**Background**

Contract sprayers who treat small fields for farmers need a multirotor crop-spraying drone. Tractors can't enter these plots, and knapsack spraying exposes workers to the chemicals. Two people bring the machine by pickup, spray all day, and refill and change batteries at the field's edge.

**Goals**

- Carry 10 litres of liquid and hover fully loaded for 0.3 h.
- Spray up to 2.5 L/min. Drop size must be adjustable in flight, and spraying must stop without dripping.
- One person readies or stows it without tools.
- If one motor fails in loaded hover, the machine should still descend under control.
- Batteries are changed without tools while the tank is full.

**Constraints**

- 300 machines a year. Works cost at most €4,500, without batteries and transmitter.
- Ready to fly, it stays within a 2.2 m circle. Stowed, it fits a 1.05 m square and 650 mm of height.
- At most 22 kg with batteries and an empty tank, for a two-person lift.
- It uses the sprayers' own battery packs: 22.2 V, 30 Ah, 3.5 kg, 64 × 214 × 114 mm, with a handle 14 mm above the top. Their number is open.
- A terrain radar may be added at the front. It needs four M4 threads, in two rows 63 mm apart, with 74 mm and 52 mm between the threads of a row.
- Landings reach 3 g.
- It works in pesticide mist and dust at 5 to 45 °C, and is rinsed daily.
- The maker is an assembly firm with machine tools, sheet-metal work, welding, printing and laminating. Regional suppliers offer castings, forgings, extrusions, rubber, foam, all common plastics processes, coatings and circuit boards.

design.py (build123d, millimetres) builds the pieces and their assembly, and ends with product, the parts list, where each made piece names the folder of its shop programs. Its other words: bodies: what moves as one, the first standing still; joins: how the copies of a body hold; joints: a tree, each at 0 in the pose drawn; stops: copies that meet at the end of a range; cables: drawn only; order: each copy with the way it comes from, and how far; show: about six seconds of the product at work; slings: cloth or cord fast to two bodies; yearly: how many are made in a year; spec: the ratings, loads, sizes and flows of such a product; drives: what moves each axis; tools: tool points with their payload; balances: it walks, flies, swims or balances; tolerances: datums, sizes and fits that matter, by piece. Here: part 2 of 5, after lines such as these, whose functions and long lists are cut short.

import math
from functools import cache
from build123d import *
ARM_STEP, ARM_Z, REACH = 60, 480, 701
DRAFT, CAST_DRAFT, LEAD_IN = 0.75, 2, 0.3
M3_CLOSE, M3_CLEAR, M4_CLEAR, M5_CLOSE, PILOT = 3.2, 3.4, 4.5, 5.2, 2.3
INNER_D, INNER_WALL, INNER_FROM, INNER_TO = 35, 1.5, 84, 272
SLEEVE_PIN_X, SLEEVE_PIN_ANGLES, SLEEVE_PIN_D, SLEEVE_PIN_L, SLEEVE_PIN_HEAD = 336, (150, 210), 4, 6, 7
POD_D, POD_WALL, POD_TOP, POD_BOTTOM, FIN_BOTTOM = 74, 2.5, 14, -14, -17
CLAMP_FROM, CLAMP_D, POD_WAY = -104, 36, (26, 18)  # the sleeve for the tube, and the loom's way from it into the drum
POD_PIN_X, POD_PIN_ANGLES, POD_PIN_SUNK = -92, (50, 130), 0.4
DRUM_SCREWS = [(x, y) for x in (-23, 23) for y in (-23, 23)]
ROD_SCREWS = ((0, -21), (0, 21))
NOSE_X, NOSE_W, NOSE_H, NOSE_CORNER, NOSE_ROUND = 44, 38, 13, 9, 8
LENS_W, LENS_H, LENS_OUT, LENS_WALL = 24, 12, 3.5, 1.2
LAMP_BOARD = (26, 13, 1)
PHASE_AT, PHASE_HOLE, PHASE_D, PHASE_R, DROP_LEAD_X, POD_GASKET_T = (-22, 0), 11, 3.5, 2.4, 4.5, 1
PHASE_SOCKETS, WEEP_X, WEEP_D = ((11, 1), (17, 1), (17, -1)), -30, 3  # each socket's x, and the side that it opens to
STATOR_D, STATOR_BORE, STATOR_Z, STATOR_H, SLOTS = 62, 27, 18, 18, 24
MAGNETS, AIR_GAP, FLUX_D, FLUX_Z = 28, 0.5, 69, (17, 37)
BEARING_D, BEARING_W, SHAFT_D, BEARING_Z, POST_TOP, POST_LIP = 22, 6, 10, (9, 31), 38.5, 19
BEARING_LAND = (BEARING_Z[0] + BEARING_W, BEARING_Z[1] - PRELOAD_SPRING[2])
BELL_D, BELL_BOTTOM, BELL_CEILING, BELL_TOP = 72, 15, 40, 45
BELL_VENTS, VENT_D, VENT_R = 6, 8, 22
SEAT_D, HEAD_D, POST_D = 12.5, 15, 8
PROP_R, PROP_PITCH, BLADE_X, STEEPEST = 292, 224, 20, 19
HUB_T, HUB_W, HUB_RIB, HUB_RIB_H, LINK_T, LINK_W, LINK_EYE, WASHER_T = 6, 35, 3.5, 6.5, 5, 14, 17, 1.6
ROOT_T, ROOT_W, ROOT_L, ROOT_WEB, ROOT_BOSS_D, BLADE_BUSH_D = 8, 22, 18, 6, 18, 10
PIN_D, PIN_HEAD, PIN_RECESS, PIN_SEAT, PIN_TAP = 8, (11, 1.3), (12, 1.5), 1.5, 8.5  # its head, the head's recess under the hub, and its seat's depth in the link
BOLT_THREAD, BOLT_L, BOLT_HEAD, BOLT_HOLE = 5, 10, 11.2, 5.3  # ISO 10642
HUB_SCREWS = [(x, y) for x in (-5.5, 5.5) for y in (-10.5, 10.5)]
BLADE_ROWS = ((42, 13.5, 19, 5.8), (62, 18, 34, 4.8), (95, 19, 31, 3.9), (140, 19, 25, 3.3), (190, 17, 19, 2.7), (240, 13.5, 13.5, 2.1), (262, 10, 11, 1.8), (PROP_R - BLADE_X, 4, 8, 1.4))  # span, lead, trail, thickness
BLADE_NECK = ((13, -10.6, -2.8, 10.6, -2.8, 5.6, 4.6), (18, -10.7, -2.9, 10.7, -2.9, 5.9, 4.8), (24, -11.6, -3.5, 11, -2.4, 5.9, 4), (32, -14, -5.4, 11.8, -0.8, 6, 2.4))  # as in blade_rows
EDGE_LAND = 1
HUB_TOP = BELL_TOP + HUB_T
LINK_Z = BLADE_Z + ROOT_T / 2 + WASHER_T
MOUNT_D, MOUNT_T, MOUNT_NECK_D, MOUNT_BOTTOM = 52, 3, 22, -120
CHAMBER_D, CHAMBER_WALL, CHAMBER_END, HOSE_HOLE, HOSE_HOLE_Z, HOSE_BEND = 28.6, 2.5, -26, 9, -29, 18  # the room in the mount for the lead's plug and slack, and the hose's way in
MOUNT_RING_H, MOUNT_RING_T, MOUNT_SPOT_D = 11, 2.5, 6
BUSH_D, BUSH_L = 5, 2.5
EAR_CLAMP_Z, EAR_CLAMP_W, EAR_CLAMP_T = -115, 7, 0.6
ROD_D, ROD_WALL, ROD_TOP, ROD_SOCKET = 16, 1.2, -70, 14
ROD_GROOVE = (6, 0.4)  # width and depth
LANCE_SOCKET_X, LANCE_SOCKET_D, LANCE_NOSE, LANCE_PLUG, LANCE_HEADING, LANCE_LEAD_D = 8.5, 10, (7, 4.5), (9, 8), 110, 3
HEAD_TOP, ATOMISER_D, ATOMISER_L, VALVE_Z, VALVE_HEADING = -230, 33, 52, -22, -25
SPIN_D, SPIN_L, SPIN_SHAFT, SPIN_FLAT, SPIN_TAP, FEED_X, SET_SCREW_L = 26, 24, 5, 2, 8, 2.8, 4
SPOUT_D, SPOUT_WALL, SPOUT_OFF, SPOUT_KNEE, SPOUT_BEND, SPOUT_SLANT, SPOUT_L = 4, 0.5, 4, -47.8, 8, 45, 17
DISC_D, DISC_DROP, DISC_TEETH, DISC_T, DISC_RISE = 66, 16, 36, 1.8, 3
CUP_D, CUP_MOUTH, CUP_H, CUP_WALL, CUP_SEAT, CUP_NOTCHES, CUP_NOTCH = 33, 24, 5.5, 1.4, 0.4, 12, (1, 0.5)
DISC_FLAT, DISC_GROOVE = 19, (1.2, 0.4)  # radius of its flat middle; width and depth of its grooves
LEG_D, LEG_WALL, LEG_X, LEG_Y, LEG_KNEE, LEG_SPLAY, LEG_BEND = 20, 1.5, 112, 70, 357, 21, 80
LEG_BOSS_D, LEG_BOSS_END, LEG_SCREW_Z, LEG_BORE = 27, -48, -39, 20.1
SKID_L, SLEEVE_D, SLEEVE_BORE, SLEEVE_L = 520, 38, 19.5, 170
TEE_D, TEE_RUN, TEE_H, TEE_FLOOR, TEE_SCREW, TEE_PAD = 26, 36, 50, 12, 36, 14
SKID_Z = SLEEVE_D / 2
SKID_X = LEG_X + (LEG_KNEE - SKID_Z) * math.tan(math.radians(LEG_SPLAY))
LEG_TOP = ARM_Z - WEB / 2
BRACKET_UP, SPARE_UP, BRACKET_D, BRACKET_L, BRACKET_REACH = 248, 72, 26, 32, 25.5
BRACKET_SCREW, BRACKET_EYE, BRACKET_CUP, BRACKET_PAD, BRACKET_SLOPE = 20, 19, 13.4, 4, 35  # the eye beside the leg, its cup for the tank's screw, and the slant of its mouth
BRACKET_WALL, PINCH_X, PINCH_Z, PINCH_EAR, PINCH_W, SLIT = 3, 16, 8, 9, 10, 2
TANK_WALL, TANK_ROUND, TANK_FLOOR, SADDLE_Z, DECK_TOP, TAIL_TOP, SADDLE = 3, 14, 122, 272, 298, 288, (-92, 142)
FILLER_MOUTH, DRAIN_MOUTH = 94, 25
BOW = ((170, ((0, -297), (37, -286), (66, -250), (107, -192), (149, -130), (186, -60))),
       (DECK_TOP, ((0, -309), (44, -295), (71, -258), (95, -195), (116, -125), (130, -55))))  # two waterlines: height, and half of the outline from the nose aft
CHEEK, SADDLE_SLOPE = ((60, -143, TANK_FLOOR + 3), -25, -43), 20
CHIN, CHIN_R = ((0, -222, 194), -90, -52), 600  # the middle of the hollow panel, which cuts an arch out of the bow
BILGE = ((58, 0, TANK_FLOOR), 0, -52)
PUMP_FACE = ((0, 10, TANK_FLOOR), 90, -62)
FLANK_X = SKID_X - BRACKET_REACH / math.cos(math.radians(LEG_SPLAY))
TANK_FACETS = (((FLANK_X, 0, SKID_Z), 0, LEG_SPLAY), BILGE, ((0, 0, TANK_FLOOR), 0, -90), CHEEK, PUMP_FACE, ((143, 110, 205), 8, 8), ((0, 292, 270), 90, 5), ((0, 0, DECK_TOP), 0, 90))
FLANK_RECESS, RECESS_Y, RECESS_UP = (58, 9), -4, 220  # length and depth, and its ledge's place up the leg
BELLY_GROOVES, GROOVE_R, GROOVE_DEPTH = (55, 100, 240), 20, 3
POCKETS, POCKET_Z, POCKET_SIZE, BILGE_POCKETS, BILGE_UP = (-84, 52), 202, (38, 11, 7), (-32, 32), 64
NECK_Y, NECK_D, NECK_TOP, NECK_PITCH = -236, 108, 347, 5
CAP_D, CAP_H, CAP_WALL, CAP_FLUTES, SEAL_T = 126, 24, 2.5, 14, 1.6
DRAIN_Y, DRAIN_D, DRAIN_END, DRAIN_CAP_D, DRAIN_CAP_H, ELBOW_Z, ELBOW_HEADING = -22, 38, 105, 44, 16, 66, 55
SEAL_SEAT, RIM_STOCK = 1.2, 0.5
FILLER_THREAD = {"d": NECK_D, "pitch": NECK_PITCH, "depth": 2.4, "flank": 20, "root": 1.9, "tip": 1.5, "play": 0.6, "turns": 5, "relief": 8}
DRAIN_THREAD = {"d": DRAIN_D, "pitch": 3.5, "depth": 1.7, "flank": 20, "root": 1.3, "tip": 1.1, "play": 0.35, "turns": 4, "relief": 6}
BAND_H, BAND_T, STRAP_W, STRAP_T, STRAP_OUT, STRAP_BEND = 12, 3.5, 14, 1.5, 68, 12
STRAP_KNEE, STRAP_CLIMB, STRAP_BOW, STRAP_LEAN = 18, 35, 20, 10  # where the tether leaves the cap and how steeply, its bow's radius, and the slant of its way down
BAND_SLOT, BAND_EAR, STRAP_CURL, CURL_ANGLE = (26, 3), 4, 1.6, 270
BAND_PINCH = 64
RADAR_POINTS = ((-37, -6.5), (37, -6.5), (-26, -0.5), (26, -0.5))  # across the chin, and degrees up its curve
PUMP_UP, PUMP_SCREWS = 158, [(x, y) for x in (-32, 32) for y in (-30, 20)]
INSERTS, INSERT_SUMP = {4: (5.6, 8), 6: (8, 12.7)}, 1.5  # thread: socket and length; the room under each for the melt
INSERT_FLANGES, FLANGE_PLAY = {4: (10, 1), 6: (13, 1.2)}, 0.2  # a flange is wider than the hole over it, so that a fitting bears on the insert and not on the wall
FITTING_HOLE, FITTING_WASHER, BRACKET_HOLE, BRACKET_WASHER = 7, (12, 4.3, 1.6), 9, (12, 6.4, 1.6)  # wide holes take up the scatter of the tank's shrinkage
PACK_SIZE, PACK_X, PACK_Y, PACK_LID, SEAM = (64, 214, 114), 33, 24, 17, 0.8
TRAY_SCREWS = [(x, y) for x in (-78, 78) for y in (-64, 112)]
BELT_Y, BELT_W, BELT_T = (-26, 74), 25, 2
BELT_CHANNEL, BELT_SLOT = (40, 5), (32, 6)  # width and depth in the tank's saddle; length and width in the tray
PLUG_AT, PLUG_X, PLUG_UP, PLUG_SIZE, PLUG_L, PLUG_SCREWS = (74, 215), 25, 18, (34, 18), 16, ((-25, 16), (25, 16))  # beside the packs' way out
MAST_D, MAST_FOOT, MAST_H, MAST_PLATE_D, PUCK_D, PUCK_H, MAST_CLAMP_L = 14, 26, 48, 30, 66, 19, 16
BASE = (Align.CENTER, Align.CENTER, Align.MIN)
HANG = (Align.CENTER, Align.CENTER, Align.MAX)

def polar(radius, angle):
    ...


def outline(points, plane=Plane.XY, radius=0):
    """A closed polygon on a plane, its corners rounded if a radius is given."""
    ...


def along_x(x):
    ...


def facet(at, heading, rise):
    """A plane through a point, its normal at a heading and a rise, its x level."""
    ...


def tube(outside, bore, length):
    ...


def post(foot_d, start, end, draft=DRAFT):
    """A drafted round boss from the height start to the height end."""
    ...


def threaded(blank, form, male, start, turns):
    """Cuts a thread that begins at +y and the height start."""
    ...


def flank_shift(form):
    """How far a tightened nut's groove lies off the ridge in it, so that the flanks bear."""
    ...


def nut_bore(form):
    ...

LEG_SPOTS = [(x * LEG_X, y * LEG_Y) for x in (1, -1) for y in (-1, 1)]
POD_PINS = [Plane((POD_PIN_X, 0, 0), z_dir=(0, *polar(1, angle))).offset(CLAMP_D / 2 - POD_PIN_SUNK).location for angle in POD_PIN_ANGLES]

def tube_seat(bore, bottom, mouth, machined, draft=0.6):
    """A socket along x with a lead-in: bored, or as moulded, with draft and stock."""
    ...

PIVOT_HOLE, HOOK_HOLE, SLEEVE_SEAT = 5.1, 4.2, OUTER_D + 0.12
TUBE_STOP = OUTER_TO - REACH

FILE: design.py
LENS_X, LENS_LEAN, LENS_CORNER = NOSE_X - 4.5, 1, 5  # the inner face of the nose at the rim, its draft, and the lens's corners
STATOR_SEAT, DRUM_TAP, GATE_PAD = STATOR_BORE - 0.04, 8.5, (10, 2, 3.4)
LID_TOP, LID_D = POD_BOTTOM + POD_WALL, POD_D - 0.8
POD_RIM = LID_TOP + 0.8 * POD_GASKET_T
BEARING_SEATS = (BEARING_D - 0.02, BEARING_D + 0.02)  # the lower bearing is pressed; the upper one slides under its spring until its retaining compound has set
FLOOR_HOLES = ((LANCE_SOCKET_X, LANCE_SOCKET_D + 1.2), (WEEP_X, WEEP_D + 0.5))


def nose_outline(inset=0.0):
    half = NOSE_W / 2 - inset
    return outline([(0, -half - 15), (NOSE_X - inset, -half), (NOSE_X - inset, half), (0, half + 15)], radius=NOSE_CORNER - inset)


def pod_nose():
    """The round nose, of which the housing takes the upper part and the lid the rest."""
    with BuildPart() as part:
        for end, side in ((NOSE_H, -1), (POD_BOTTOM, 0)):
            extrude(nose_outline(), end, taper=CAST_DRAFT)
            fillet(part.edges().group_by(Axis.Z)[side], NOSE_ROUND)
    return part.part


def nose_room():
    half = LENS_W / 2 + 3.4
    return outline([(15, -half - 9), (LENS_X, -half), (LENS_X, half), (15, half + 9)], radius=1.5)


def lens_window():
    with BuildPart() as part:
        with BuildSketch(along_x(LENS_X - 1)):
            RectangleRounded(LENS_W + 0.2, LENS_H + 0.2, LENS_CORNER)
        extrude(amount=40, taper=-3)
    return part.part


def loom_way():
    with BuildPart() as part:
        with BuildSketch(along_x(TUBE_STOP)):
            SlotOverall(*POD_WAY)
        extrude(amount=12, taper=CAST_DRAFT)
    return part.part


def pod_housing(machined):
    """A drum that is open below, with a round nose for the lamp and a smooth sleeve for the tube."""
    r = CLAMP_D / 2
    with BuildPart() as part:
        revolve(outline([(CLAMP_FROM, 0), (CLAMP_FROM, r - 1), (CLAMP_FROM + 1, r), (-POD_D / 4, r), (-POD_D / 4, 0)]), Axis.X)
        # The sleeve's end clears the bell and the lid
        for start, end in ((POD_TOP - 0.5, r + 1), (POD_RIM + 0.5, -r - 1)):
            add(post(POD_D, start, end, -4), mode=Mode.SUBTRACT)
        for end in (POD_TOP, POD_RIM):
            add(post(POD_D, 0, end, CAST_DRAFT))
        add(split(pod_nose(), Plane.XY.offset(POD_RIM), mode=Mode.PRIVATE))
        with Locations((0, POD_D / 2, 0)):
            Box(*GATE_PAD, align=(Align.CENTER, Align.MAX, Align.CENTER))
        # Room for the controller and the lamp, the lens's window, the tube's seat and the loom's way
        add(post(POD_D - 2 * POD_WALL - 0.4, POD_RIM, POD_TOP - POD_WALL, CAST_DRAFT), mode=Mode.SUBTRACT)
        extrude(Plane.XY.offset(POD_RIM) * nose_room(), LENS_H / 2 + 2.4 - POD_RIM, taper=LENS_LEAN, mode=Mode.SUBTRACT)
        add(lens_window(), mode=Mode.SUBTRACT)
        add(tube_seat(SLEEVE_SEAT, TUBE_STOP, CLAMP_FROM, machined, 1.2), mode=Mode.SUBTRACT)
        add(loom_way(), mode=Mode.SUBTRACT)
        with Locations(*DRUM_SCREWS):
            add(post(7.5, POD_TOP - 2, POD_RIM, CAST_DRAFT))
    return part.part


def make_pod_top(machined=True):
    foot = BEARING_Z[0]
    with BuildPart() as part:
        add(pod_housing(machined))
        # The post carries the stator outside. Inside, the bearings sit on both ends of a land, which takes thrust and weight
        add(post(STATOR_BORE + 4.5, POD_TOP - 1, STATOR_Z + 0.4 * (not machined), CAST_DRAFT))
        add(post(STATOR_BORE + 1.5, POD_TOP - 1, foot, CAST_DRAFT))
        with Locations((0, 0, STATOR_Z)):
            if machined:
                Cylinder(STATOR_SEAT / 2, POST_TOP - STATOR_Z, align=BASE)
            else:
                Cone(STATOR_BORE / 2 + 0.75, STATOR_BORE / 2 + 0.3, POST_TOP - STATOR_Z, align=BASE)
        (low, high), (mouth, upper), land = BEARING_LAND, (d / 2 for d in BEARING_SEATS), POST_LIP / 2
        if machined:
            revolve(outline([(0, foot), (mouth + 0.4, foot), (mouth, foot + 0.4), (mouth, low), (land, low), (land, high), (upper, high), (upper, POST_TOP - 0.4), (upper + 0.4, POST_TOP), (0, POST_TOP)], Plane.XZ), mode=Mode.SUBTRACT)
        else:
            revolve(outline([(0, foot), (mouth - 0.3, foot), (mouth - 0.5, low - 0.4), (land - 0.2, low - 0.4), (land - 0.7, high + 0.4), (mouth - 0.55, high + 0.4), (mouth - 0.3, POST_TOP), (0, POST_TOP)], Plane.XZ), mode=Mode.SUBTRACT)
        with Locations(PHASE_AT):
            add(post(PHASE_HOLE, POD_TOP - POD_WALL - 1, POD_TOP + 0.5, CAST_DRAFT), mode=Mode.SUBTRACT)
        if machined:
            with Locations(*[(*p, POD_RIM) for p in DRUM_SCREWS]):
                Cylinder(1.5, DRUM_TAP, align=BASE, mode=Mode.SUBTRACT)
            with Locations(*[place * Pos(0, 0, POD_PIN_SUNK) for place in POD_PINS]):
                CounterSinkHole(SLEEVE_PIN_D / 2, SLEEVE_PIN_HEAD / 2 + POD_PIN_SUNK, 2 * SLEEVE_PIN_L, 90)
    return part.part


def make_pod_bottom(machined=True):
    """The finned lid, on which the controller is potted."""
    with BuildPart() as part:
        add(pod_nose())
        split(bisect_by=Plane.XY.offset(LID_TOP), keep=Keep.BOTTOM)
        add(post(LID_D, LID_TOP, POD_BOTTOM, CAST_DRAFT))
        with Locations((0, LID_D / 2, LID_TOP)):
            Box(*GATE_PAD[:2], POD_WALL / 2, align=(Align.CENTER, Align.MAX, Align.MAX))
        # Cooling fins; the middle pair is broken for the lance's socket
        gap = LANCE_SOCKET_D / 2 + 2.5
        for y, start, end in ((29, -13, 13), (14, -29, 29), (9, -31, 31), (4.5, -32, LANCE_SOCKET_X - gap), (4.5, LANCE_SOCKET_X + gap, 32)):
            with BuildSketch(Plane.XY.offset(POD_BOTTOM + 0.5)):
                with Locations(((start + end) / 2, y), ((start + end) / 2, -y)):
                    SlotOverall(end - start, 2)
            extrude(amount=FIN_BOTTOM - POD_BOTTOM - 0.5, taper=4)
        with Locations(*ROD_SCREWS):
            add(post(8.5, POD_BOTTOM + 0.5, FIN_BOTTOM, 4))
        for x, d in FLOOR_HOLES:
            with Locations((x, 0)):
                add(post(d, POD_BOTTOM - 0.5, LID_TOP + 0.5, 4), mode=Mode.SUBTRACT)
        if machined:
            with Locations(*DRUM_SCREWS):
                Cylinder(M3_CLEAR / 2, -2 * FIN_BOTTOM, mode=Mode.SUBTRACT)
            with Locations(*ROD_SCREWS):
                Cylinder(1.5, -2 * FIN_BOTTOM, mode=Mode.SUBTRACT)
    return part.part


def make_pod_gasket():
    with BuildPart() as part:
        with BuildSketch():
            Circle(LID_D / 2)
            add(nose_outline(2.2))
            Circle(POD_D / 2 - POD_WALL - 1.5, mode=Mode.SUBTRACT)
            add(outline([(20, -LENS_W / 2), (LENS_X - 1, -LENS_W / 2), (LENS_X - 1, LENS_W / 2), (20, LENS_W / 2)], radius=2), mode=Mode.SUBTRACT)
            with Locations(*DRUM_SCREWS):
                Circle(3.6)
                Circle(M3_CLEAR / 2, mode=Mode.SUBTRACT)
        extrude(amount=POD_GASKET_T)
    return part.part


def make_lamp_lens():
    """A domed cup along z, its flange below z = 0."""
    high, dome = NOSE_X - LENS_X + LENS_OUT, LENS_CORNER - 0.5
    with BuildPart() as room:
        with BuildSketch(Plane.XY.offset(-LENS_WALL)):
            RectangleRounded(LENS_W - 2 * LENS_WALL, LENS_H - 2 * LENS_WALL, LENS_CORNER - LENS_WALL)
        extrude(amount=high, taper=2)
        fillet(room.edges().group_by(Axis.Z)[-1], dome - LENS_WALL)
    with BuildPart() as part:
        with BuildSketch():
            RectangleRounded(LENS_W, LENS_H, LENS_CORNER)
        extrude(amount=high, taper=2)
        fillet(part.edges().group_by(Axis.Z)[-1], dome)
        with BuildSketch():
            RectangleRounded(LENS_W + 4, LENS_H + 3.6, 1)
        extrude(amount=-LENS_WALL)
        add(room.part, mode=Mode.SUBTRACT)
    return part.part


def make_lamp_board():
    with BuildPart() as part:
        Box(*LAMP_BOARD, align=BASE)
    return part.part


SHAFT_SHOULDER = BEARING_Z[1] + BEARING_W
SHAFT_END, SHAFT_TOP = BEARING_Z[0] + 0.3, LINK_Z - 0.3
SHAFT_TAP = 12
BELL_PRESS, HUB_PILOT = SEAT_D + 0.04, HEAD_D - 0.06
SHAFT_PROFILE = [(SHAFT_D / 2 - 0.4, SHAFT_END), (SHAFT_D / 2, SHAFT_END + 0.4), (SHAFT_D / 2, SHAFT_SHOULDER), (BELL_PRESS / 2 - 0.3, SHAFT_SHOULDER), (BELL_PRESS / 2, SHAFT_SHOULDER + 0.8), (BELL_PRESS / 2, BELL_TOP),
                 (HUB_PILOT / 2, BELL_TOP), (HUB_PILOT / 2, HUB_TOP - 1), (HUB_PILOT / 2 - 0.5, HUB_TOP - 0.5), (POST_D / 2, HUB_TOP - 0.5), (POST_D / 2, SHAFT_TOP - 0.4), (POST_D / 2 - 0.4, SHAFT_TOP)]


def make_motor_shaft():
    tapped = SHAFT_END + SHAFT_TAP
    with BuildPart() as part:
        revolve(outline([*SHAFT_PROFILE, (0, SHAFT_TOP), (0, tapped + 5), (2.5, tapped + 3.5), (2.5, tapped), (3, tapped), (3, SHAFT_END)], Plane.XZ))
    return part.part


SPACER_D, SPACER_BORE, SPACER_L = 13, SHAFT_D + 0.2, BEARING_Z[1] - BEARING_Z[0] - BEARING_W


def make_bearing_spacer():
    return tube(SPACER_D, SPACER_BORE, SPACER_L)


BELL_GROOVES = (35, 38)
BELL_BORE = FLUX_D + 0.06
BELL_INSIDE = [(BELL_BORE / 2 + 0.4, BELL_BOTTOM), (BELL_BORE / 2, BELL_BOTTOM + 0.4), (BELL_BORE / 2, FLUX_Z[1]), (FLUX_D / 2 - 1.5, FLUX_Z[1]), (FLUX_D / 2 - 1.5, BELL_CEILING), (SEAT_D / 2, BELL_CEILING)]


def make_motor_bell():
    r = BELL_D / 2
    with BuildPart() as part:
        revolve(outline([*BELL_INSIDE, (SEAT_D / 2, BELL_TOP - 0.4), (SEAT_D / 2 + 0.4, BELL_TOP), (r - 1.5, BELL_TOP), (r, BELL_TOP - 1.5), (r, BELL_BOTTOM + LEAD_IN), (r - LEAD_IN, BELL_BOTTOM)], Plane.XZ))
        for z in BELL_GROOVES:
            revolve(outline([(r - 0.4, z), (r, z), (r, z + 1), (r - 0.4, z + 1)], Plane.XZ), mode=Mode.SUBTRACT)
        with Locations(*HUB_SCREWS):
            Cylinder(1.5, BELL_TOP, align=BASE, mode=Mode.SUBTRACT)
        with PolarLocations(VENT_R, BELL_VENTS):
            Cylinder(VENT_D / 2, BELL_TOP, align=BASE, mode=Mode.SUBTRACT)
    return part.part


HUB_END_R, HUB_SHOULDER = 9, BLADE_X - ROOT_W / 2
HUB_OUTLINE = [(sx * x, sy * y) for sx, sy, way in ((1, 1, 1), (-1, 1, -1), (-1, -1, 1), (1, -1, -1)) for x, y in ((BLADE_X + HUB_END_R, 5), (HUB_SHOULDER, HUB_W / 2))[::way]]


def make_prop_hub():
    """The ends of its two ribs stop the blades where they fold. The blades' pins are pressed in from below, and their heads lie captive over the bell."""
    with BuildPart() as part:
        extrude(outline(HUB_OUTLINE), HUB_T)
        with Locations(*[(0, side * (HUB_W - HUB_RIB) / 2, HUB_T) for side in (-1, 1)]):
            Box(2 * HUB_SHOULDER, HUB_RIB, HUB_RIB_H, align=BASE)
        Cylinder(HEAD_D / 2, HUB_T, align=BASE, mode=Mode.SUBTRACT)
        with Locations(*HUB_SCREWS):
            Cylinder(M3_CLEAR / 2, HUB_T, align=BASE, mode=Mode.SUBTRACT)
        with GridLocations(2 * BLADE_X, 1, 2, 1):
            Cylinder(PIN_D / 2, HUB_T, align=BASE, mode=Mode.SUBTRACT)
            Cylinder(PIN_RECESS[0] / 2, PIN_RECESS[1], align=BASE, mode=Mode.SUBTRACT)
            with Locations((0, 0, PIN_RECESS[1])):
                Cone(PIN_D / 2 + LEAD_IN, PIN_D / 2, LEAD_IN, align=BASE, mode=Mode.SUBTRACT)
    return part.part


PIN_Z, PIN_PRESS, PIN_RUN, LINK_BORE = BELL_TOP + PIN_RECESS[1], PIN_D + 0.03, PIN_D - 0.04, PIN_D + 0.03
PIN_L, PIN_GRIP = LINK_Z + PIN_SEAT - PIN_Z, HUB_TOP - PIN_Z
PIN_PROFILE = [(PIN_RUN / 2 - 0.2, PIN_L), (PIN_RUN / 2, PIN_L - 0.2), (PIN_RUN / 2, PIN_GRIP), (PIN_PRESS / 2, PIN_GRIP - 0.3), (PIN_PRESS / 2, 0), (PIN_HEAD[0] / 2, 0), (PIN_HEAD[0] / 2, -PIN_HEAD[1])]
PIN_DRILL, PIN_DRILL_L = 4.2, PIN_TAP + 2


def make_blade_pin():
    """z = 0 is its head's seat. Hub and link take the blade's pull on its full diameter; the bolt in its end only draws the link down on it."""
    tapped, drilled = PIN_L - PIN_TAP, PIN_L - PIN_DRILL_L
    with BuildPart() as part:
        revolve(outline([*PIN_PROFILE, (0, -PIN_HEAD[1]), (0, drilled - 0.3 * PIN_DRILL), (PIN_DRILL / 2, drilled), (PIN_DRILL / 2, tapped), (BOLT_THREAD / 2, tapped), (BOLT_THREAD / 2, PIN_L)], Plane.XZ))
    return part.part


def link_outline():
    with BuildSketch() as sketch:
        Rectangle(2 * BLADE_X, LINK_W)
        with GridLocations(2 * BLADE_X, 1, 2, 1):
            Circle(LINK_EYE / 2)
        fillet([v for v in sketch.vertices() if abs(v.X) < BLADE_X and abs(v.Y) > 1], 12)
    return sketch.sketch


def make_prop_link():
    """It sits on the ends of both pins, under flush bolts. Its waist lets the hub's screws pass."""
    with BuildPart() as part:
        extrude(link_outline(), LINK_T)
        with GridLocations(2 * BLADE_X, 1, 2, 1):
            Cylinder(LINK_BORE / 2, PIN_SEAT, align=BASE, mode=Mode.SUBTRACT)
            Cone(LINK_BORE / 2 + LEAD_IN, LINK_BORE / 2, LEAD_IN, align=BASE, mode=Mode.SUBTRACT)
            with Locations((0, 0, LINK_T)):
                CounterSinkHole(BOLT_HOLE / 2, BOLT_HEAD / 2, counter_sink_angle=90)
    return part.part


def blade_rows():
    """Span, then y and z of the underside at the trailing and the leading edge, thickness and land, of a blade that turns anticlockwise."""
    rows = list(BLADE_NECK)
    for span, lead, trail, thick in BLADE_ROWS:
        slope = min(PROP_PITCH / (2 * math.pi * (span + BLADE_X)), math.tan(math.radians(STEEPEST)))
        rows.append((span, -trail, -trail * slope - thick / 2, lead, lead * slope - thick / 2, thick, EDGE_LAND))
    return rows


def blade_section(span, y0, z0, y1, z1, thick, land):
    """A flat-bottomed aerofoil with a drafted land at both edges, which grows toward the root."""
    rise, inset = thick - land, (land - EDGE_LAND) * math.tan(math.radians(2))
    back = [(y0 + inset + (y1 - y0 - 2 * inset) * s, z0 + (z1 - z0) * s + land + rise * h) for s, h in ((0, 0), (0.35, 0.68), (0.68, 1), (0.9, 0.68), (1, 0))]
    with BuildSketch(along_x(span)) as sketch:
        with BuildLine():
            Spline(*back)
            Polyline(back[-1], (y1, z1), (y0, z0), back[0])
        make_face()
    return sketch.sketch


def blade_foil():
    with BuildPart() as part:
        loft([blade_section(*row) for row in blade_rows()])
    return part.part


def make_blade_ccw():
    """A solid root with a pressed bush blends into the foil. Blades are paired by mass, and each propeller is balanced on its hub's bore."""
    with BuildPart() as part:
        with BuildSketch(Plane.XY.offset(-ROOT_WEB / 2)):
            Circle(ROOT_W / 2)
            Rectangle(ROOT_L, ROOT_W, align=(Align.MIN, Align.CENTER))
        extrude(amount=ROOT_WEB, taper=DRAFT)
        split(bisect_by=facet((BLADE_NECK[0][0], 0, ROOT_WEB / 2), 0, 75), keep=Keep.BOTTOM)
        add(blade_foil())
        for side in (1, -1):
            add(post(ROOT_BOSS_D, side * ROOT_WEB / 2, side * ROOT_T / 2, 30))
        Cylinder(BLADE_BUSH_D / 2 - 0.02, ROOT_T, mode=Mode.SUBTRACT)
    return part.part


def make_blade_cw():
    with BuildPart() as part:
        add(mirror(make_blade_ccw(), Plane.XZ, mode=Mode.PRIVATE))
    return part.part


# ---------------------------------------------------------------- drop rods and antenna mast

MOUNT_RING_Z, MOUNT_RING_BORE = FIN_BOTTOM - BUSH_L, CHAMBER_D + 2 * CHAMBER_WALL + 0.4
HOSE_WAY = Plane((0, 0, HOSE_HOLE_Z), z_dir=(-1, 0, 0))


def make_rod_mount():
    """A rubber trumpet, which lets the rod bend when it is struck. A rib in its foot lies in the rod's groove; the hose enters by a hole under its flange."""
    r, neck, top, room, bore, (wide, deep) = MOUNT_D / 2, MOUNT_NECK_D / 2, FIN_BOTTOM, CHAMBER_D / 2, ROD_D / 2 - 0.1, ROD_GROOVE
    rib = [(bore - inward, EAR_CLAMP_Z + side * (wide / 2 - inward)) for side, inward in ((-1, 0), (-1, deep), (1, deep), (1, 0))]
    with BuildPart() as part:
        with BuildSketch(Plane.XZ):
            with BuildLine():
                Polyline((neck + 0.3, top - 40), (neck - 0.5, MOUNT_BOTTOM), (bore + 0.6, MOUNT_BOTTOM), (bore, MOUNT_BOTTOM + 1), *rib, (bore, ROD_TOP), (ROD_D / 2 - 0.6, ROD_TOP), (ROD_D / 2 + 0.4, top - 34),
                         (room - 3.6, top - 21), (room - 0.2, CHAMBER_END), (room, top), (r, top), (r - 0.2, top - MOUNT_T), (room + CHAMBER_WALL, top - MOUNT_T), (room + CHAMBER_WALL - 0.1, CHAMBER_END))
                ThreePointArc((room + CHAMBER_WALL - 0.1, CHAMBER_END), (neck + 2, top - 24), (neck + 0.3, top - 40))
            make_face()
        revolve()
        with Locations(*ROD_SCREWS):
            Cylinder(BUSH_D / 2, 2 * (MOUNT_T - top), mode=Mode.SUBTRACT)
        with Locations(HOSE_WAY):
            Cylinder(HOSE_HOLE / 2, r, align=BASE, mode=Mode.SUBTRACT)
    return part.part


MOUNT_RING_PROFILE = [(MOUNT_RING_BORE / 2 + 1.5, -MOUNT_RING_H), (MOUNT_D / 2, -MOUNT_RING_T), (MOUNT_D / 2, 0)]
MOUNT_RING_NOTCH = HOSE_HOLE_Z + HOSE_HOLE / 2 + 1 - MOUNT_RING_Z


def make_mount_ring():
    """A cone that squeezes the trumpet's whole flange against the pod, until it seats on two bushes. z = 0 is its top."""
    bore = MOUNT_RING_BORE / 2
    with BuildPart() as part:
        revolve(outline([*MOUNT_RING_PROFILE, (bore, 0), (bore, 0.5 - MOUNT_RING_H), (bore + 0.5, -MOUNT_RING_H)], Plane.XZ))
        with Locations(*[(*p, -MOUNT_RING_T) for p in ROD_SCREWS]):
            Cylinder(M3_CLEAR / 2, 2 * MOUNT_RING_T, mode=Mode.SUBTRACT)
            Cylinder(MOUNT_SPOT_D / 2, MOUNT_RING_H, align=HANG, mode=Mode.SUBTRACT)
        with Locations((0, 0, MOUNT_RING_NOTCH)):
            Box(MOUNT_D, HOSE_HOLE + 1, MOUNT_RING_H, align=(Align.MAX, Align.CENTER, Align.MAX), mode=Mode.SUBTRACT)
    return part.part


ROD_L, ROD_GROOVE_Z = ROD_TOP - HEAD_TOP + ROD_SOCKET, EAR_CLAMP_Z - HEAD_TOP + ROD_SOCKET
DOG_D, DOG_L, DOG_HOLE, DOG_Z, ROD_SCREW_L = 2.5, 1.2, 2.6, 5, 8  # ISO 4028 M4


def make_drop_rod():
    """The dog point of the head's screw stands in the hole at its foot, and the mount is clamped into its groove."""
    wide, deep = ROD_GROOVE
    with BuildPart() as part:
        add(tube(ROD_D, ROD_D - 2 * ROD_WALL, ROD_L))
        with Locations((0, 0, ROD_GROOVE_Z - wide / 2)):
            add(tube(2 * ROD_D, ROD_D - 2 * deep, wide), mode=Mode.SUBTRACT)
        with Locations(Plane((0, 0, DOG_Z), z_dir=(0, 1, 0))):
            Cylinder(DOG_HOLE / 2, ROD_D, align=BASE, mode=Mode.SUBTRACT)
    return part.part

VALVE_THREAD, VALVE_DEPTH, VALVE_BORE_L, BARB_THREAD, BARB_TAP = 8, 9.5, 11.5, 5, 6
SET_SCREWS = (11 - ATOMISER_L, DOG_Z - ROD_SOCKET)  # heights, for the motor and the rod
ROD_SEAT, SPIN_SEAT, FEED_D, FEED_L = ROD_D + 0.1, SPIN_D + 0.06, 4.2, 2 - VALVE_Z - ROD_SOCKET
ATOMISER_PROFILE = [(ROD_D / 2 + 1.5, 0), (ROD_D / 2 + 2.5, -3), (ATOMISER_D / 2 - 1, -6.5), (ATOMISER_D / 2, -12), (ATOMISER_D / 2, -ATOMISER_L + 8), (ATOMISER_D / 2 - 1.3, -ATOMISER_L)]
SPOUT_X, SPOUT_TOP, SPOUT_SLOT = ATOMISER_D / 2 + SPOUT_OFF, VALVE_Z - 3, (SPOUT_D + 0.1, 3)
SPOUT_TIP = Plane((SPOUT_X, 0, SPOUT_KNEE), z_dir=Vector(0, 0, -1).rotate(Axis.Y, SPOUT_SLANT)).offset(SPOUT_L)


def make_atomiser_head():
    """The hose's barb screws in from above; a cross bore leads to the valve. Set screws hold the rod, and the motor in the pocket below. A slot in its rim aims the feed tube."""
    with BuildPart() as part:
        revolve(outline([*ATOMISER_PROFILE, (SPIN_SEAT / 2 + 0.4, -ATOMISER_L), (SPIN_SEAT / 2, -ATOMISER_L + 0.4), (SPIN_SEAT / 2, SPIN_L - ATOMISER_L), (0, SPIN_L - ATOMISER_L),
                         (0, -ROD_SOCKET), (ROD_SEAT / 2, -ROD_SOCKET), (ROD_SEAT / 2, -0.4), (ROD_SEAT / 2 + 0.4, 0)], Plane.XZ))
        with Locations((FEED_X, 0, -ROD_SOCKET)):
            Cylinder(BARB_THREAD / 2, BARB_TAP, align=HANG, mode=Mode.SUBTRACT)
            Cylinder(FEED_D / 2, FEED_L, align=HANG, mode=Mode.SUBTRACT)
            with Locations((0, 0, -FEED_L)):
                Cone(0, FEED_D / 2, 0.3 * FEED_D, align=HANG, mode=Mode.SUBTRACT)
        with Locations((-DROP_LEAD_X, 0)):
            Cylinder(2, ATOMISER_L, align=HANG, mode=Mode.SUBTRACT)
        with Locations(Plane((ATOMISER_D / 2, 0, VALVE_Z), z_dir=(1, 0, 0))):
            Cylinder(VALVE_THREAD / 2, VALVE_DEPTH, align=HANG, mode=Mode.SUBTRACT)
            Cylinder(3.5, VALVE_BORE_L, align=HANG, mode=Mode.SUBTRACT)
            with Locations((0, 0, -VALVE_BORE_L)):
                Cone(0, 3.5, 2.1, align=HANG, mode=Mode.SUBTRACT)
        with Locations(*[Plane((0, 0, z), z_dir=(0, 1, 0)) for z in SET_SCREWS]):
            Cylinder(2, ATOMISER_D, align=BASE, mode=Mode.SUBTRACT)
        with Locations((0, 0, -ATOMISER_L)):
            Box(ATOMISER_D, *SPOUT_SLOT, align=(Align.MIN, Align.CENTER, Align.MIN), mode=Mode.SUBTRACT)
    return part.part


def make_feed_tube():
    """It slants from the valve into the cup, and points at the disc's hub. It is drawn in the head's frame."""
    top = (SPOUT_X, 0, SPOUT_TOP)
    with BuildPart() as part:
        with BuildLine():
            FilletPolyline(top, (SPOUT_X, 0, SPOUT_KNEE), SPOUT_TIP.origin, radius=SPOUT_BEND)
        with BuildSketch(Plane(top)):
            Circle(SPOUT_D / 2)
            Circle(SPOUT_D / 2 - SPOUT_WALL, mode=Mode.SUBTRACT)
        sweep()
    return part.part


def make_feed_cup():
    """The liquid spins up to a ring under its lip, and leaves by the notches in its foot, evenly all round. z = 0 is the disc's floor."""
    r, (wide, high) = CUP_D / 2, CUP_NOTCH
    with BuildPart() as part:
        revolve(outline([(r - CUP_WALL, -CUP_SEAT), (r, -CUP_SEAT), (r - 0.1, CUP_H - 0.6), (r - 0.7, CUP_H), (CUP_MOUTH / 2, CUP_H), (CUP_MOUTH / 2, CUP_H - CUP_WALL), (r - CUP_WALL - 0.1, CUP_H - CUP_WALL)], Plane.XZ))
        with PolarLocations(r, CUP_NOTCHES, 180 / CUP_NOTCHES):
            Box(4 * CUP_WALL, wide, 2 * high, mode=Mode.SUBTRACT)
    return part.part


def make_atomiser_disc():
    """A shallow dish with a groove to each tooth of its rim, keyed to the shaft's flat and screwed to its end. The cup is welded into its seat."""
    r, seat, (wide, deep) = DISC_D / 2, CUP_D / 2 + 0.05, DISC_GROOVE
    slope = Pos(DISC_FLAT, 0, DISC_T) * Rot(0, -math.degrees(math.atan2(DISC_RISE, r - DISC_FLAT)), 0)
    with BuildPart() as part:
        revolve(outline([(0, -1), (4.8, -1), (5.3, 0), (DISC_FLAT, 0), (r, DISC_RISE), (r, DISC_RISE + DISC_T), (DISC_FLAT, DISC_T), (5.6, DISC_T), (4.7, DISC_T + 1), (4.3, DISC_DROP - 1.5), (0, DISC_DROP - 1.5)], Plane.XZ))
        with Locations((0, 0, DISC_T - CUP_SEAT)):
            add(tube(2 * seat, 2 * (seat - CUP_WALL - 0.1), CUP_SEAT), mode=Mode.SUBTRACT)
        groove = extrude(outline([(-wide, deep), (0, -deep), (wide, deep)], Plane(slope * along_x(0.5).location)), r - DISC_FLAT + 1, mode=Mode.PRIVATE)
        with PolarLocations(0, DISC_TEETH):
            add(groove, mode=Mode.SUBTRACT)
        with BuildSketch():
            with PolarLocations(r + 0.4, DISC_TEETH, 180 / DISC_TEETH):
                Rectangle(2.6, 2.6, rotation=45)
        extrude(amount=6, mode=Mode.SUBTRACT)
        with BuildSketch(Plane.XY.offset(1)):
            Circle(SPIN_SHAFT / 2 + 0.06)
            with Locations((SPIN_FLAT + 0.06, 0)):
                Rectangle(2, SPIN_SHAFT, align=(Align.MIN, Align.CENTER), mode=Mode.SUBTRACT)
        extrude(amount=DISC_DROP, mode=Mode.SUBTRACT)
        add(post(SPIN_SHAFT + 0.7, DISC_DROP, DISC_DROP / 2, 1), mode=Mode.SUBTRACT)
        Cylinder(M3_CLEAR / 2, 3, mode=Mode.SUBTRACT)
    return part.part


MAST_CLAMP_R, MAST_PINCH = INNER_D / 2 + 3, -INNER_D / 2 - 9.5


def mast_clamp_section():
    with BuildSketch() as sketch:
        Circle(MAST_CLAMP_R)
        Rectangle(MAST_D + 2, MAST_FOOT, align=(Align.CENTER, Align.MIN))
        Rectangle(PINCH_W, 4.5 - MAST_PINCH, align=(Align.CENTER, Align.MAX))
        fillet([v for v in sketch.vertices() if abs(math.hypot(v.X, v.Y) - MAST_CLAMP_R) < 0.01 and abs(v.X) < MAST_D], 3.5)
        Circle(INNER_D / 2, mode=Mode.SUBTRACT)
    return sketch.sketch


def make_mast_clamp():
    """A slit collar along z; the mast screws into its pad at +y."""
    with BuildPart() as part:
        extrude(mast_clamp_section(), MAST_CLAMP_L)
        Box(SLIT, INNER_D, MAST_CLAMP_L, align=(Align.CENTER, Align.MAX, Align.MIN), mode=Mode.SUBTRACT)
        with Locations(Plane((0, 0, MAST_CLAMP_L / 2), z_dir=(0, 1, 0))):
            Cylinder(3, MAST_FOOT, align=BASE, mode=Mode.SUBTRACT)
        with Locations(Plane((0, MAST_PINCH, MAST_CLAMP_L / 2), z_dir=(1, 0, 0))):
            Cylinder(M4_CLEAR / 2, PINCH_W, mode=Mode.SUBTRACT)
    return part.part


MAST_STUD = 8
MAST_PROFILE = [(2.3, -MAST_STUD), (3, -MAST_STUD + 0.7), (3, -2), (2.3, -2), (2.3, 0), (MAST_D / 2, 0), (MAST_D / 2, MAST_H - 8), (MAST_PLATE_D / 2, MAST_H - 2), (MAST_PLATE_D / 2, MAST_H)]


def make_antenna_mast():
    """Its stud is screwed into the clamp with thread lock; the antenna is bonded on afterwards, its lead toward the body."""
    with BuildPart() as part:
        revolve(outline([(0, -MAST_STUD), *MAST_PROFILE, (0, MAST_H)], Plane.XZ))
    return part.part


# ---------------------------------------------------------------- landing gear

# Frames on the right side: the origin on the skid's axis, z up the leg
LEG_FOOT = Pos(SKID_X, 0, SKID_Z) * Rot(0, -LEG_SPLAY, 0)


def make_leg():
    foot, knee, top = (LEG_FOOT * Pos(0, 0, TEE_FLOOR)).position, Vector(LEG_X, 0, LEG_KNEE), Vector(LEG_X, 0, LEG_TOP)
    with BuildPart() as part:
        with BuildLine():
            FilletPolyline(top, knee, foot, radius=LEG_BEND)
        with BuildSketch(Plane(top)):
            Circle(LEG_D / 2)
            Circle(LEG_D / 2 - LEG_WALL, mode=Mode.SUBTRACT)
        sweep()
        with Locations(Plane((LEG_X, 0, ARM_Z + LEG_SCREW_Z), z_dir=(1, 0, 0)), LEG_FOOT * Pos(0, 0, TEE_SCREW) * Rot(0, 90, 0)):
            Cylinder(M3_CLOSE / 2, 2 * LEG_D, mode=Mode.SUBTRACT)
    return part.part


def make_skid():
    with BuildPart() as part:
        with Locations(Plane.XZ.offset(-SKID_L / 2)):
            add(tube(LEG_D, LEG_D - 2 * LEG_WALL, SKID_L))
        chamfer(part.edges().filter_by(GeomType.CIRCLE), LEAD_IN)
        with Locations(*[Plane((0, y, 0), z_dir=(1, 0, 0)) for y in (-LEG_Y, LEG_Y)]):
            Cylinder(M3_CLOSE / 2, 2 * LEG_D, mode=Mode.SUBTRACT)
    return part.part


def make_skid_sleeve():
    return tube(SLEEVE_D, SLEEVE_BORE, SLEEVE_L)


def make_skid_tee(machined=True):
    with BuildPart() as part:
        Cylinder(TEE_D / 2, TEE_RUN, rotation=(90, 0, 0))
        Cylinder(TEE_D / 2 - 0.3, TEE_H, align=BASE)
        with Locations(*[Plane((0, 0, z), z_dir=(side, 0, 0)) for z in (0, TEE_SCREW) for side in (1, -1)]):
            add(post(8.5, 8, TEE_PAD, 2))
        for turn, bottom, mouth in (((90, 0, 0), 0, TEE_RUN / 2), ((-90, 0, 0), 0, TEE_RUN / 2), ((0, 0, 0), TEE_FLOOR, TEE_H)):
            add(Rot(*turn) * Rot(0, -90, 0) * tube_seat(LEG_BORE, bottom, mouth, machined), mode=Mode.SUBTRACT)
        if machined:
            with Locations(*[along_x(0) * Pos(0, z) for z in (0, TEE_SCREW)]):
                Cylinder(M3_CLEAR / 2, 2 * TEE_PAD, mode=Mode.SUBTRACT)
    return part.part


BRACKET_MOUTH = facet((0, -BRACKET_D / 2 - 0.5, 0), -BRACKET_SLOPE, 0)


def bracket_lug(inset=0.0):
    """The section of the lug that reaches to the tank: round behind the leg, and round again at the eye."""
    with BuildSketch() as sketch:
        with BuildLine():
            root = CenterArc((0, 0), BRACKET_D / 2 - 0.3 - inset, -100, 200)
            eye = CenterArc((-BRACKET_SCREW, 0), BRACKET_EYE / 2 - inset, 100, 160)
            Line(root @ 1, eye @ 0)
            Line(eye @ 1, root @ 0)
        make_face()
    return sketch.sketch


def make_leg_bracket(machined=True):
    """A slit collar along z with two round ears. Its lug lies on the tank, and the tank's screw sits deep in the lug's eye."""
    r, end, tip = BRACKET_D / 2, BRACKET_L / 2, PINCH_X + PINCH_EAR / 2
    with BuildPart() as ear:
        extrude(outline([(5, -PINCH_EAR / 2 - 0.3), (tip, -PINCH_EAR / 2), (tip, PINCH_EAR / 2), (5, PINCH_EAR / 2 + 0.3)], Plane.XZ, PINCH_EAR / 2 - 0.1), PINCH_W, both=True)
        for side in (1, -1):
            split(bisect_by=facet((PINCH_X, side * PINCH_W / 2, 0), side * 89.4, 0), keep=Keep.BOTTOM)
    with BuildPart() as part:
        extrude(Plane.YZ * bracket_lug(), -BRACKET_REACH, taper=1)
        split(bisect_by=BRACKET_MOUTH, keep=Keep.BOTTOM)
        with BuildSketch(along_x(-BRACKET_REACH)) as hollow:
            add(bracket_lug(BRACKET_WALL))
            with Locations((-BRACKET_SCREW, 0)):
                Circle(BRACKET_EYE / 2 - 0.4, mode=Mode.SUBTRACT)
            fillet([v for v in hollow.vertices() if v.X < -BRACKET_D / 4], 1)
        extrude(amount=BRACKET_REACH - BRACKET_PAD, taper=1, mode=Mode.SUBTRACT)
        with Locations(along_x(0).location * Pos(-BRACKET_SCREW, 0)):
            add(post(BRACKET_CUP, 0, BRACKET_PAD - BRACKET_REACH, 1), mode=Mode.SUBTRACT)
            add(post(BRACKET_HOLE, 0, -BRACKET_REACH, 0.6), mode=Mode.SUBTRACT)
        revolve(outline([(0, -end), (r - 1, -end), (r, 1 - end), (r, end - 1), (r - 1, end), (0, end)], Plane.XZ))
        with Locations((0, 0, PINCH_Z), (0, 0, -PINCH_Z)):
            add(ear.part)
        for turn in (-90, 90):
            add(Rot(0, turn, 0) * tube_seat(LEG_D, 0, end, machined), mode=Mode.SUBTRACT)
        extrude(outline([(0, -SLIT / 2 + 0.2), (tip + 1, -SLIT / 2 - 0.1), (tip + 1, SLIT / 2 + 0.1), (0, SLIT / 2 - 0.2)]), end, both=True, mode=Mode.SUBTRACT)
        if machined:
            with Locations(*[Plane((PINCH_X, 0, z), z_dir=(0, 1, 0)) for z in (PINCH_Z, -PINCH_Z)]):
                Cylinder(M3_CLEAR / 2, 2 * PINCH_W, mode=Mode.SUBTRACT)
    return part.part


# ---------------------------------------------------------------- tank

def on_leg(leg, up):
    """A frame on a leg's axis, x outward. Legs: front right, rear right, front left, rear left."""
    x, y = LEG_SPOTS[leg]
    return Pos(0, y) * Rot(0, 0, 0 if x > 0 else 180) * LEG_FOOT * Pos(0, 0, up)


def bracket_place(leg, up, forward):
    """A bracket is turned over to point its eye forward or aft."""
    return on_leg(leg, up) * Rot(180 * ((leg > 1) == forward), 0, 0)


TANK_BRACKETS = [bracket_place(leg, BRACKET_UP, y > 0) for leg, (x, y) in enumerate(LEG_SPOTS)]
PUMP = facet(*PUMP_FACE).location * Pos(0, PUMP_UP)
PLUG_PLATE = Pos(*PLUG_AT, TAIL_TOP) * Rot(0, 0, -90)
# Each insert's frame lies on the tank's skin, z outward
BRACKET_INSERTS = [b * Pos(-BRACKET_REACH, -BRACKET_SCREW) * Rot(0, 90, 0) for b in TANK_BRACKETS]
TRAY_INSERTS = [Pos(x, y, SADDLE_Z) for x, y in TRAY_SCREWS]
PUMP_INSERTS = [PUMP * Pos(x, y) for x, y in PUMP_SCREWS]
PLUG_INSERTS = [PLUG_PLATE * Pos(x, y) for x, y in PLUG_SCREWS]
CHIN_AXIS = facet(*CHIN).location * Pos(0, 0, CHIN_R)
RADAR_INSERTS = [CHIN_AXIS * Rot(angle, 0, 0) * Pos(x, 0, -CHIN_R) for x, angle in RADAR_POINTS]
FITTING_INSERTS = TRAY_INSERTS + PUMP_INSERTS + PLUG_INSERTS
INSERT_SEATS = ((RADAR_INSERTS, 4, False), (FITTING_INSERTS, 4, True), (BRACKET_INSERTS, 6, True))  # places, thread, and whether the inserts are flanged


def waterline(z):
    """The bow's outline at a height, drawn in by the round of the edges and left open toward the tail."""
    (low, lower), (high, upper) = BOW
    half = [Vector(*a, z) + (Vector(*b) - Vector(*a)) * (z - low) / (high - low) for a, b in zip(lower, upper)]
    skin = Edge.make_spline([Vector(-p.X, p.Y, z) for p in half[:0:-1]] + half)
    points = [skin @ (k / 16) + (skin % (k / 16)).rotate(Axis.Z, 90) * TANK_ROUND for k in range(17)]
    aft = [points[-1], (points[-1].X + 60, 400, z), (points[0].X - 60, 400, z), points[0]]
    return Face(Wire([Edge.make_spline(points, parameters=list(range(17))), *Wire.make_polygon(aft, close=False).edges()]))


@cache
def tank_hull(inset):
    """The bow is lofted, trimmed by the facets and their mirror images, hollowed at the chin, notched for the batteries, and then grown by the round of its edges."""
    lean = math.tan(math.radians(SADDLE_SLOPE))
    ease, floor, tail = TANK_ROUND * (math.hypot(1, lean) - lean), SADDLE_Z - TANK_ROUND, TAIL_TOP - TANK_ROUND
    with BuildPart() as part:
        loft([waterline(TANK_FLOOR - 20), waterline(DECK_TOP + 10)], ruled=True)
        for (x, y, z), heading, rise in TANK_FACETS:
            split(bisect_by=facet((x, y, z), heading, rise).offset(-TANK_ROUND), keep=Keep.BOTTOM)
            if abs(heading) != 90 and abs(rise) != 90:
                split(bisect_by=facet((-x, y, z), 180 - heading, rise).offset(-TANK_ROUND), keep=Keep.BOTTOM)
        with Locations(CHIN_AXIS):
            Cylinder(CHIN_R + TANK_ROUND, 400, rotation=(0, 90, 0), mode=Mode.SUBTRACT)
        notch = [(SADDLE[0] - ease - 60 * lean, floor + 60), (SADDLE[0] - ease, floor), (SADDLE[1] + ease, floor), (SADDLE[1] + ease + (tail - floor) * lean, tail), (400, tail), (400, floor + 60)]
        extrude(outline(notch, Plane.YZ), 200, both=True, mode=Mode.SUBTRACT)
        offset(amount=TANK_ROUND - inset)
    return part.part


def neck(form, length, inset):
    """A neck that hangs from its end at z = 0: its threaded outside, or with an inset the room in it."""
    r, pitch, depth = form["d"] / 2 - inset, form["pitch"], form["depth"]
    end = pitch * (form["turns"] - 0.5)
    with BuildPart() as part:
        if inset:
            revolve(outline([(0, RIM_STOCK - inset), (r - depth - 1, RIM_STOCK - inset), (r - depth, RIM_STOCK - inset - 1), (r - depth, -end - inset - 0.4), (r, -end - inset - 1.7), (r, -length), (0, -length)], Plane.XZ))
        else:
            relief = [(r, 1.8 - end), (r - depth - 0.1, 1.2 - end), (r - depth - 0.1, -1.2 - end), (r, -1.8 - end)]
            revolve(outline([(0, 0), (r, 0), *relief, (r, -length), (0, -length)], Plane.XZ))
    return part.part if inset else threaded(part.part, form, True, -end, form["turns"])


def thread_chamfer(form):
    """The length over which a cap's thread runs out, at either end."""
    return 0.6 * form["depth"]


def threaded_cap(blank, form):
    """Cuts the relief and the thread into a cap that opens downward from z = 0."""
    root, end = form["d"] / 2 + form["play"] + 0.1, -form["relief"]
    with BuildPart() as part:
        add(blank)
        revolve(outline([(0, -SEAL_SEAT), (root, -SEAL_SEAT), (root, end), (nut_bore(form), end - thread_chamfer(form)), (0, end - thread_chamfer(form))], Plane.XZ), mode=Mode.SUBTRACT)
    return threaded(part.part, form, False, flank_shift(form) - SEAL_T - form["pitch"] * form["turns"], form["turns"] - 0.5)


def insert_socket(thread, flanged, wall=0.0):
    """The blind socket for an insert, which hangs from the tank's skin at z = 0, or with a wall the boss that forms round it. A flange lies flush in a recess."""
    d, length = INSERTS[thread]
    flange, sunk = INSERT_FLANGES[thread] if flanged else (0, 0)
    with BuildPart() as part:
        with Locations((0, 0, 1)):
            Cylinder(d / 2 + wall, 1 + length + INSERT_SUMP + wall, align=HANG)
        fillet(part.edges().group_by(Axis.Z)[0], 1 + wall)
        if wall:
            Cone(d / 2 + wall - 0.2, d / 2 + 2 * wall + 0.8 + sunk, wall + 1 + sunk, align=HANG)
        elif flanged:
            Cylinder(flange / 2 + FLANGE_PLAY, 2 * sunk)
    return part.part


def tank_form(inset, inserts=True):
    """The tank as a solid: its outside, or with an inset the room in it. Both necks are still closed."""
    length, height, depth = POCKET_SIZE
    flank, bilge = FLANK_X - (POCKET_Z - SKID_Z) * math.tan(math.radians(LEG_SPLAY)), (facet(*BILGE).location * Pos(0, BILGE_UP)).position
    with BuildPart() as pocket:
        Box(60 + 2 * inset, length + 2 * inset, height + 2 * inset)
        fillet(pocket.edges(), 4 + inset)
    with BuildPart() as recess:
        Box(60 + 2 * inset, FLANK_RECESS[0] + 2 * inset, 120 + 2 * inset)
        fillet(recess.edges(), 7 + inset)
    recess_place = Pos(0, RECESS_Y) * LEG_FOOT * Pos(30 - BRACKET_REACH - FLANK_RECESS[1], 0, RECESS_UP + 60)
    with BuildPart() as part:
        add(tank_hull(inset))
        for y, form, foot, end in ((NECK_Y, FILLER_THREAD, DECK_TOP, NECK_TOP), (DRAIN_Y, DRAIN_THREAD, TANK_FLOOR, DRAIN_END)):
            with Locations(Pos(0, y, end) * Rot(0, 180 * (end < foot), 0)):
                add(neck(form, abs(end - foot) + TANK_ROUND, inset))
            if inset:
                rim = [e for e in part.edges() if all(abs(math.hypot(p.X, p.Y - y) - form["d"] / 2 + inset) < 0.01 and 1 < (foot - p.Z) * math.copysign(1, end - foot) < TANK_ROUND - 1 for p in (e @ 0, e @ 0.5, e @ 1))]
                fillet(rim, inset)
        for side in (-1, 1):
            with Locations(*[(side * (flank - depth + 30), y, POCKET_Z + 4) for y in POCKETS], *[(side * (bilge.X - depth + 26), y, bilge.Z) for y in BILGE_POCKETS]):
                add(pocket.part, mode=Mode.SUBTRACT)
        flank_cut = recess_place * recess.part
        add([flank_cut, flank_cut.mirror(Plane.YZ)], mode=Mode.SUBTRACT)
        # Grooves stiffen the belly behind the drain
        with Locations(*[facet(*PUMP_FACE).location * Pos(0, up, GROOVE_R - GROOVE_DEPTH) for up in BELLY_GROOVES]):
            Cylinder(GROOVE_R + inset, 400, rotation=(0, 90, 0), mode=Mode.SUBTRACT)
        # A channel under each battery strap runs right across the saddle, so that a strap can be pushed through under the tray
        with BuildSketch(Plane.YZ):
            with Locations(*[(y, SADDLE_Z - BELT_CHANNEL[1] + 10) for y in BELT_Y]):
                RectangleRounded(BELT_CHANNEL[0] + 2 * inset, 20 + 2 * inset, 6.5 + inset)
        extrude(amount=200, both=True, mode=Mode.SUBTRACT)
        # The wall closes round a core pin for each insert, as a blind boss
        for places, size, flanged in INSERT_SEATS if inserts else ():
            with Locations(*places):
                add(insert_socket(size, flanged, inset), mode=Mode.SUBTRACT)
    return part.part


def make_tank():
    with BuildPart() as part:
        add(tank_form(0))
        add(tank_form(TANK_WALL), mode=Mode.SUBTRACT)
        for y, d, z in ((NECK_Y, FILLER_MOUTH, NECK_TOP), (DRAIN_Y, DRAIN_MOUTH, DRAIN_END)):
            with Locations((0, y, z)):
                Cylinder(d / 2, 4 * TANK_WALL, mode=Mode.SUBTRACT)
    return part.part


VENT_THREAD, VENT_BOSS = 8, 3


def make_filler_cap(machined=True):
    """z = 0 is the underside of its top. A threaded inner skirt stands inside a fluted grip."""
    r, skirt, bore, low = CAP_D / 2, NECK_D / 2, nut_bore(FILLER_THREAD), CAP_WALL - CAP_H
    with BuildPart() as part:
        with BuildSketch(Plane.XY.offset(low)):
            Circle(r)
            with PolarLocations(r + 22.5, CAP_FLUTES):
                Circle(24, mode=Mode.SUBTRACT)
        extrude(amount=CAP_H, taper=2)
        revolve(outline([(skirt + CAP_WALL - 0.2, low), (r - 3.3, low), (r - 4.1, 0), (skirt + CAP_WALL + 0.2, 0)], Plane.XZ), mode=Mode.SUBTRACT)
        revolve(outline([(0, low), (skirt + FILLER_THREAD["play"] + 0.1, low), (bore + 0.22, low + thread_chamfer(FILLER_THREAD)), (bore, 0), (0, 0)], Plane.XZ), mode=Mode.SUBTRACT)
        add(post(15, CAP_WALL, CAP_WALL + VENT_BOSS, 5))
        revolve(outline([(r - 14, CAP_WALL), (r - 13.5, CAP_WALL + 1.2), (r - 11.5, CAP_WALL + 1.2), (r - 11, CAP_WALL)], Plane.XZ))
        with BuildSketch(Plane.XY.offset(CAP_WALL)):
            with PolarLocations((r - 6) / 2, 6, 30):
                Rectangle(r - 19, 2.5)
        extrude(amount=1, taper=10)
        if machined:
            Cylinder(VENT_THREAD / 2, CAP_WALL + VENT_BOSS, align=BASE, mode=Mode.SUBTRACT)
        else:
            add(post(VENT_THREAD - 1.4, 0, VENT_BOSS), mode=Mode.SUBTRACT)
    return threaded_cap(part.part, FILLER_THREAD) if machined else part.part


FILLER_SEAL, DRAIN_SEAL = (2 * nut_bore(FILLER_THREAD) + 0.4, FILLER_MOUTH, 2), (2 * nut_bore(DRAIN_THREAD) + 0.4, DRAIN_MOUTH - 0.6, 2)


def make_filler_seal():
    return tube(*FILLER_SEAL)


def make_drain_seal():
    return tube(*DRAIN_SEAL)


ELBOW_THREAD, ELBOW_BOSS = 12, 6


def make_drain_cap(machined=True):
    """Drawn upside down: z = 0 is the inner face of its floor."""
    r, bore, low = DRAIN_CAP_D / 2, nut_bore(DRAIN_THREAD), CAP_WALL - DRAIN_CAP_H
    inner, outer = (ELBOW_THREAD / 2,) * 2 if machined else (ELBOW_THREAD / 2 - 0.95, ELBOW_THREAD / 2 - 0.85)
    with BuildPart() as part:
        revolve(outline([(inner, 0), (bore, 0), (bore + 0.15, low + thread_chamfer(DRAIN_THREAD)), (DRAIN_D / 2 + DRAIN_THREAD["play"] + 0.1, low), (r - 0.6, low), (r - 1, CAP_WALL - 1), (r - 2, CAP_WALL),
                         (ELBOW_THREAD / 2 + 3, CAP_WALL), (ELBOW_THREAD / 2 + 2.7, CAP_WALL + ELBOW_BOSS), (outer, CAP_WALL + ELBOW_BOSS)], Plane.XZ))
        with PolarLocations(r - 1.4, 16):
            add(post(3.4, low, 0, 1.5))
    return threaded_cap(part.part, DRAIN_THREAD) if machined else part.part


BAND_SCREW, BAND_GAP = (STRAP_CURL - STRAP_OUT, BAND_H / 2), STRAP_W + 2  # the screw's y and z


def band_slot():
    """What a slide takes out of the band's side at +x."""
    with BuildPart() as part:
        with BuildSketch(along_x(NECK_D / 2 - 4)):
            with Locations((0, BAND_SCREW[1])):
                SlotOverall(*BAND_SLOT)
        extrude(amount=50, taper=-2)
    return part.part


def make_tether_band(machined=True):
    """A slit collar, which a screw at the back clamps on the neck. The screw through its two front ears carries the tether's curled end."""
    (y, z), r = BAND_SCREW, NECK_D / 2
    lean = z * math.tan(math.radians(DRAFT))
    with BuildPart() as part:
        for screw, gap, wide in ((y, BAND_GAP, BAND_GAP + 2 * BAND_EAR), (BAND_PINCH, SLIT, PINCH_W)):
            with BuildPart() as ears:
                with BuildSketch(Plane.YZ):
                    with Locations((screw, z)):
                        SlotCenterPoint((math.copysign(8, -screw), 0), (0, 0), BAND_H)
                extrude(amount=wide, both=True)
                for side in (1, -1):
                    split(bisect_by=facet((wide / 2, 0, z), 0, side * DRAFT), keep=Keep.BOTTOM)
                    split(bisect_by=facet((gap / 2, 0, z), 180, side * DRAFT), keep=Keep.BOTTOM)
                mirror(about=Plane.YZ)
        add(post(2 * (r + BAND_T), z, 0))
        add(post(2 * (r + BAND_T), z, BAND_H))
        revolve(outline([(0, 0), (r + 0.8, 0), (r + lean, 0.8), (r, z), (r + lean, BAND_H), (0, BAND_H)], Plane.XZ), mode=Mode.SUBTRACT)
        extrude(outline([(side * (SLIT / 2 + more), up) for side in (1, -1) for more, up in ((lean, 0), (0, z), (lean, BAND_H))[::side]], Plane.XZ), -NECK_D, mode=Mode.SUBTRACT)
        with PolarLocations(0, 2):
            add(band_slot(), mode=Mode.SUBTRACT)
        if machined:
            with Locations(*[Plane((0, screw, z), z_dir=(1, 0, 0)) for screw in (y, BAND_PINCH)]):
                Cylinder(M3_CLEAR / 2, 2 * BAND_GAP, mode=Mode.SUBTRACT)
    return part.part


CAP_Z = NECK_TOP + SEAL_T
STRAP_RISE = CAP_Z + CAP_WALL + VENT_BOSS - DECK_TOP - BAND_SCREW[1]
STRAP_EYE, STRAP_HOLE = 11, 11


def strap_line():
    """The tether's middle line in y and z: its curl, and the way from its eye to there."""
    middle = STRAP_T / 2
    with BuildLine() as path:
        curl = CenterArc((BAND_SCREW[0], -STRAP_RISE), STRAP_CURL + middle, 180 + STRAP_LEAN, CURL_ANGLE)
        knee = (-STRAP_KNEE, middle)
        peak = Axis(knee, polar(1, 180 - STRAP_CLIMB)).intersect(Axis(curl @ 0, polar(1, 90 + STRAP_LEAN)))
        FilletPolyline((0, middle), knee, peak, curl @ 0, radius=(STRAP_BEND + middle, STRAP_BOW + middle))
    return path.edges()


def make_tether():
    """Its eye lies on the cap at the origin; it bows over the rim at -y and curls round the band's screw. The bow is the slack that lets the cap rise off its thread."""
    line = strap_line()
    with BuildPart() as part:
        with BuildSketch(Plane.YZ):
            trace(line, STRAP_T)
        extrude(amount=STRAP_W / 2, both=True)
        Cylinder(STRAP_EYE, STRAP_T, align=BASE)
        Cylinder(STRAP_HOLE / 2, STRAP_T, align=BASE, mode=Mode.SUBTRACT)
    return part.part


BELT_X = PACK_X + PACK_SIZE[0] / 2
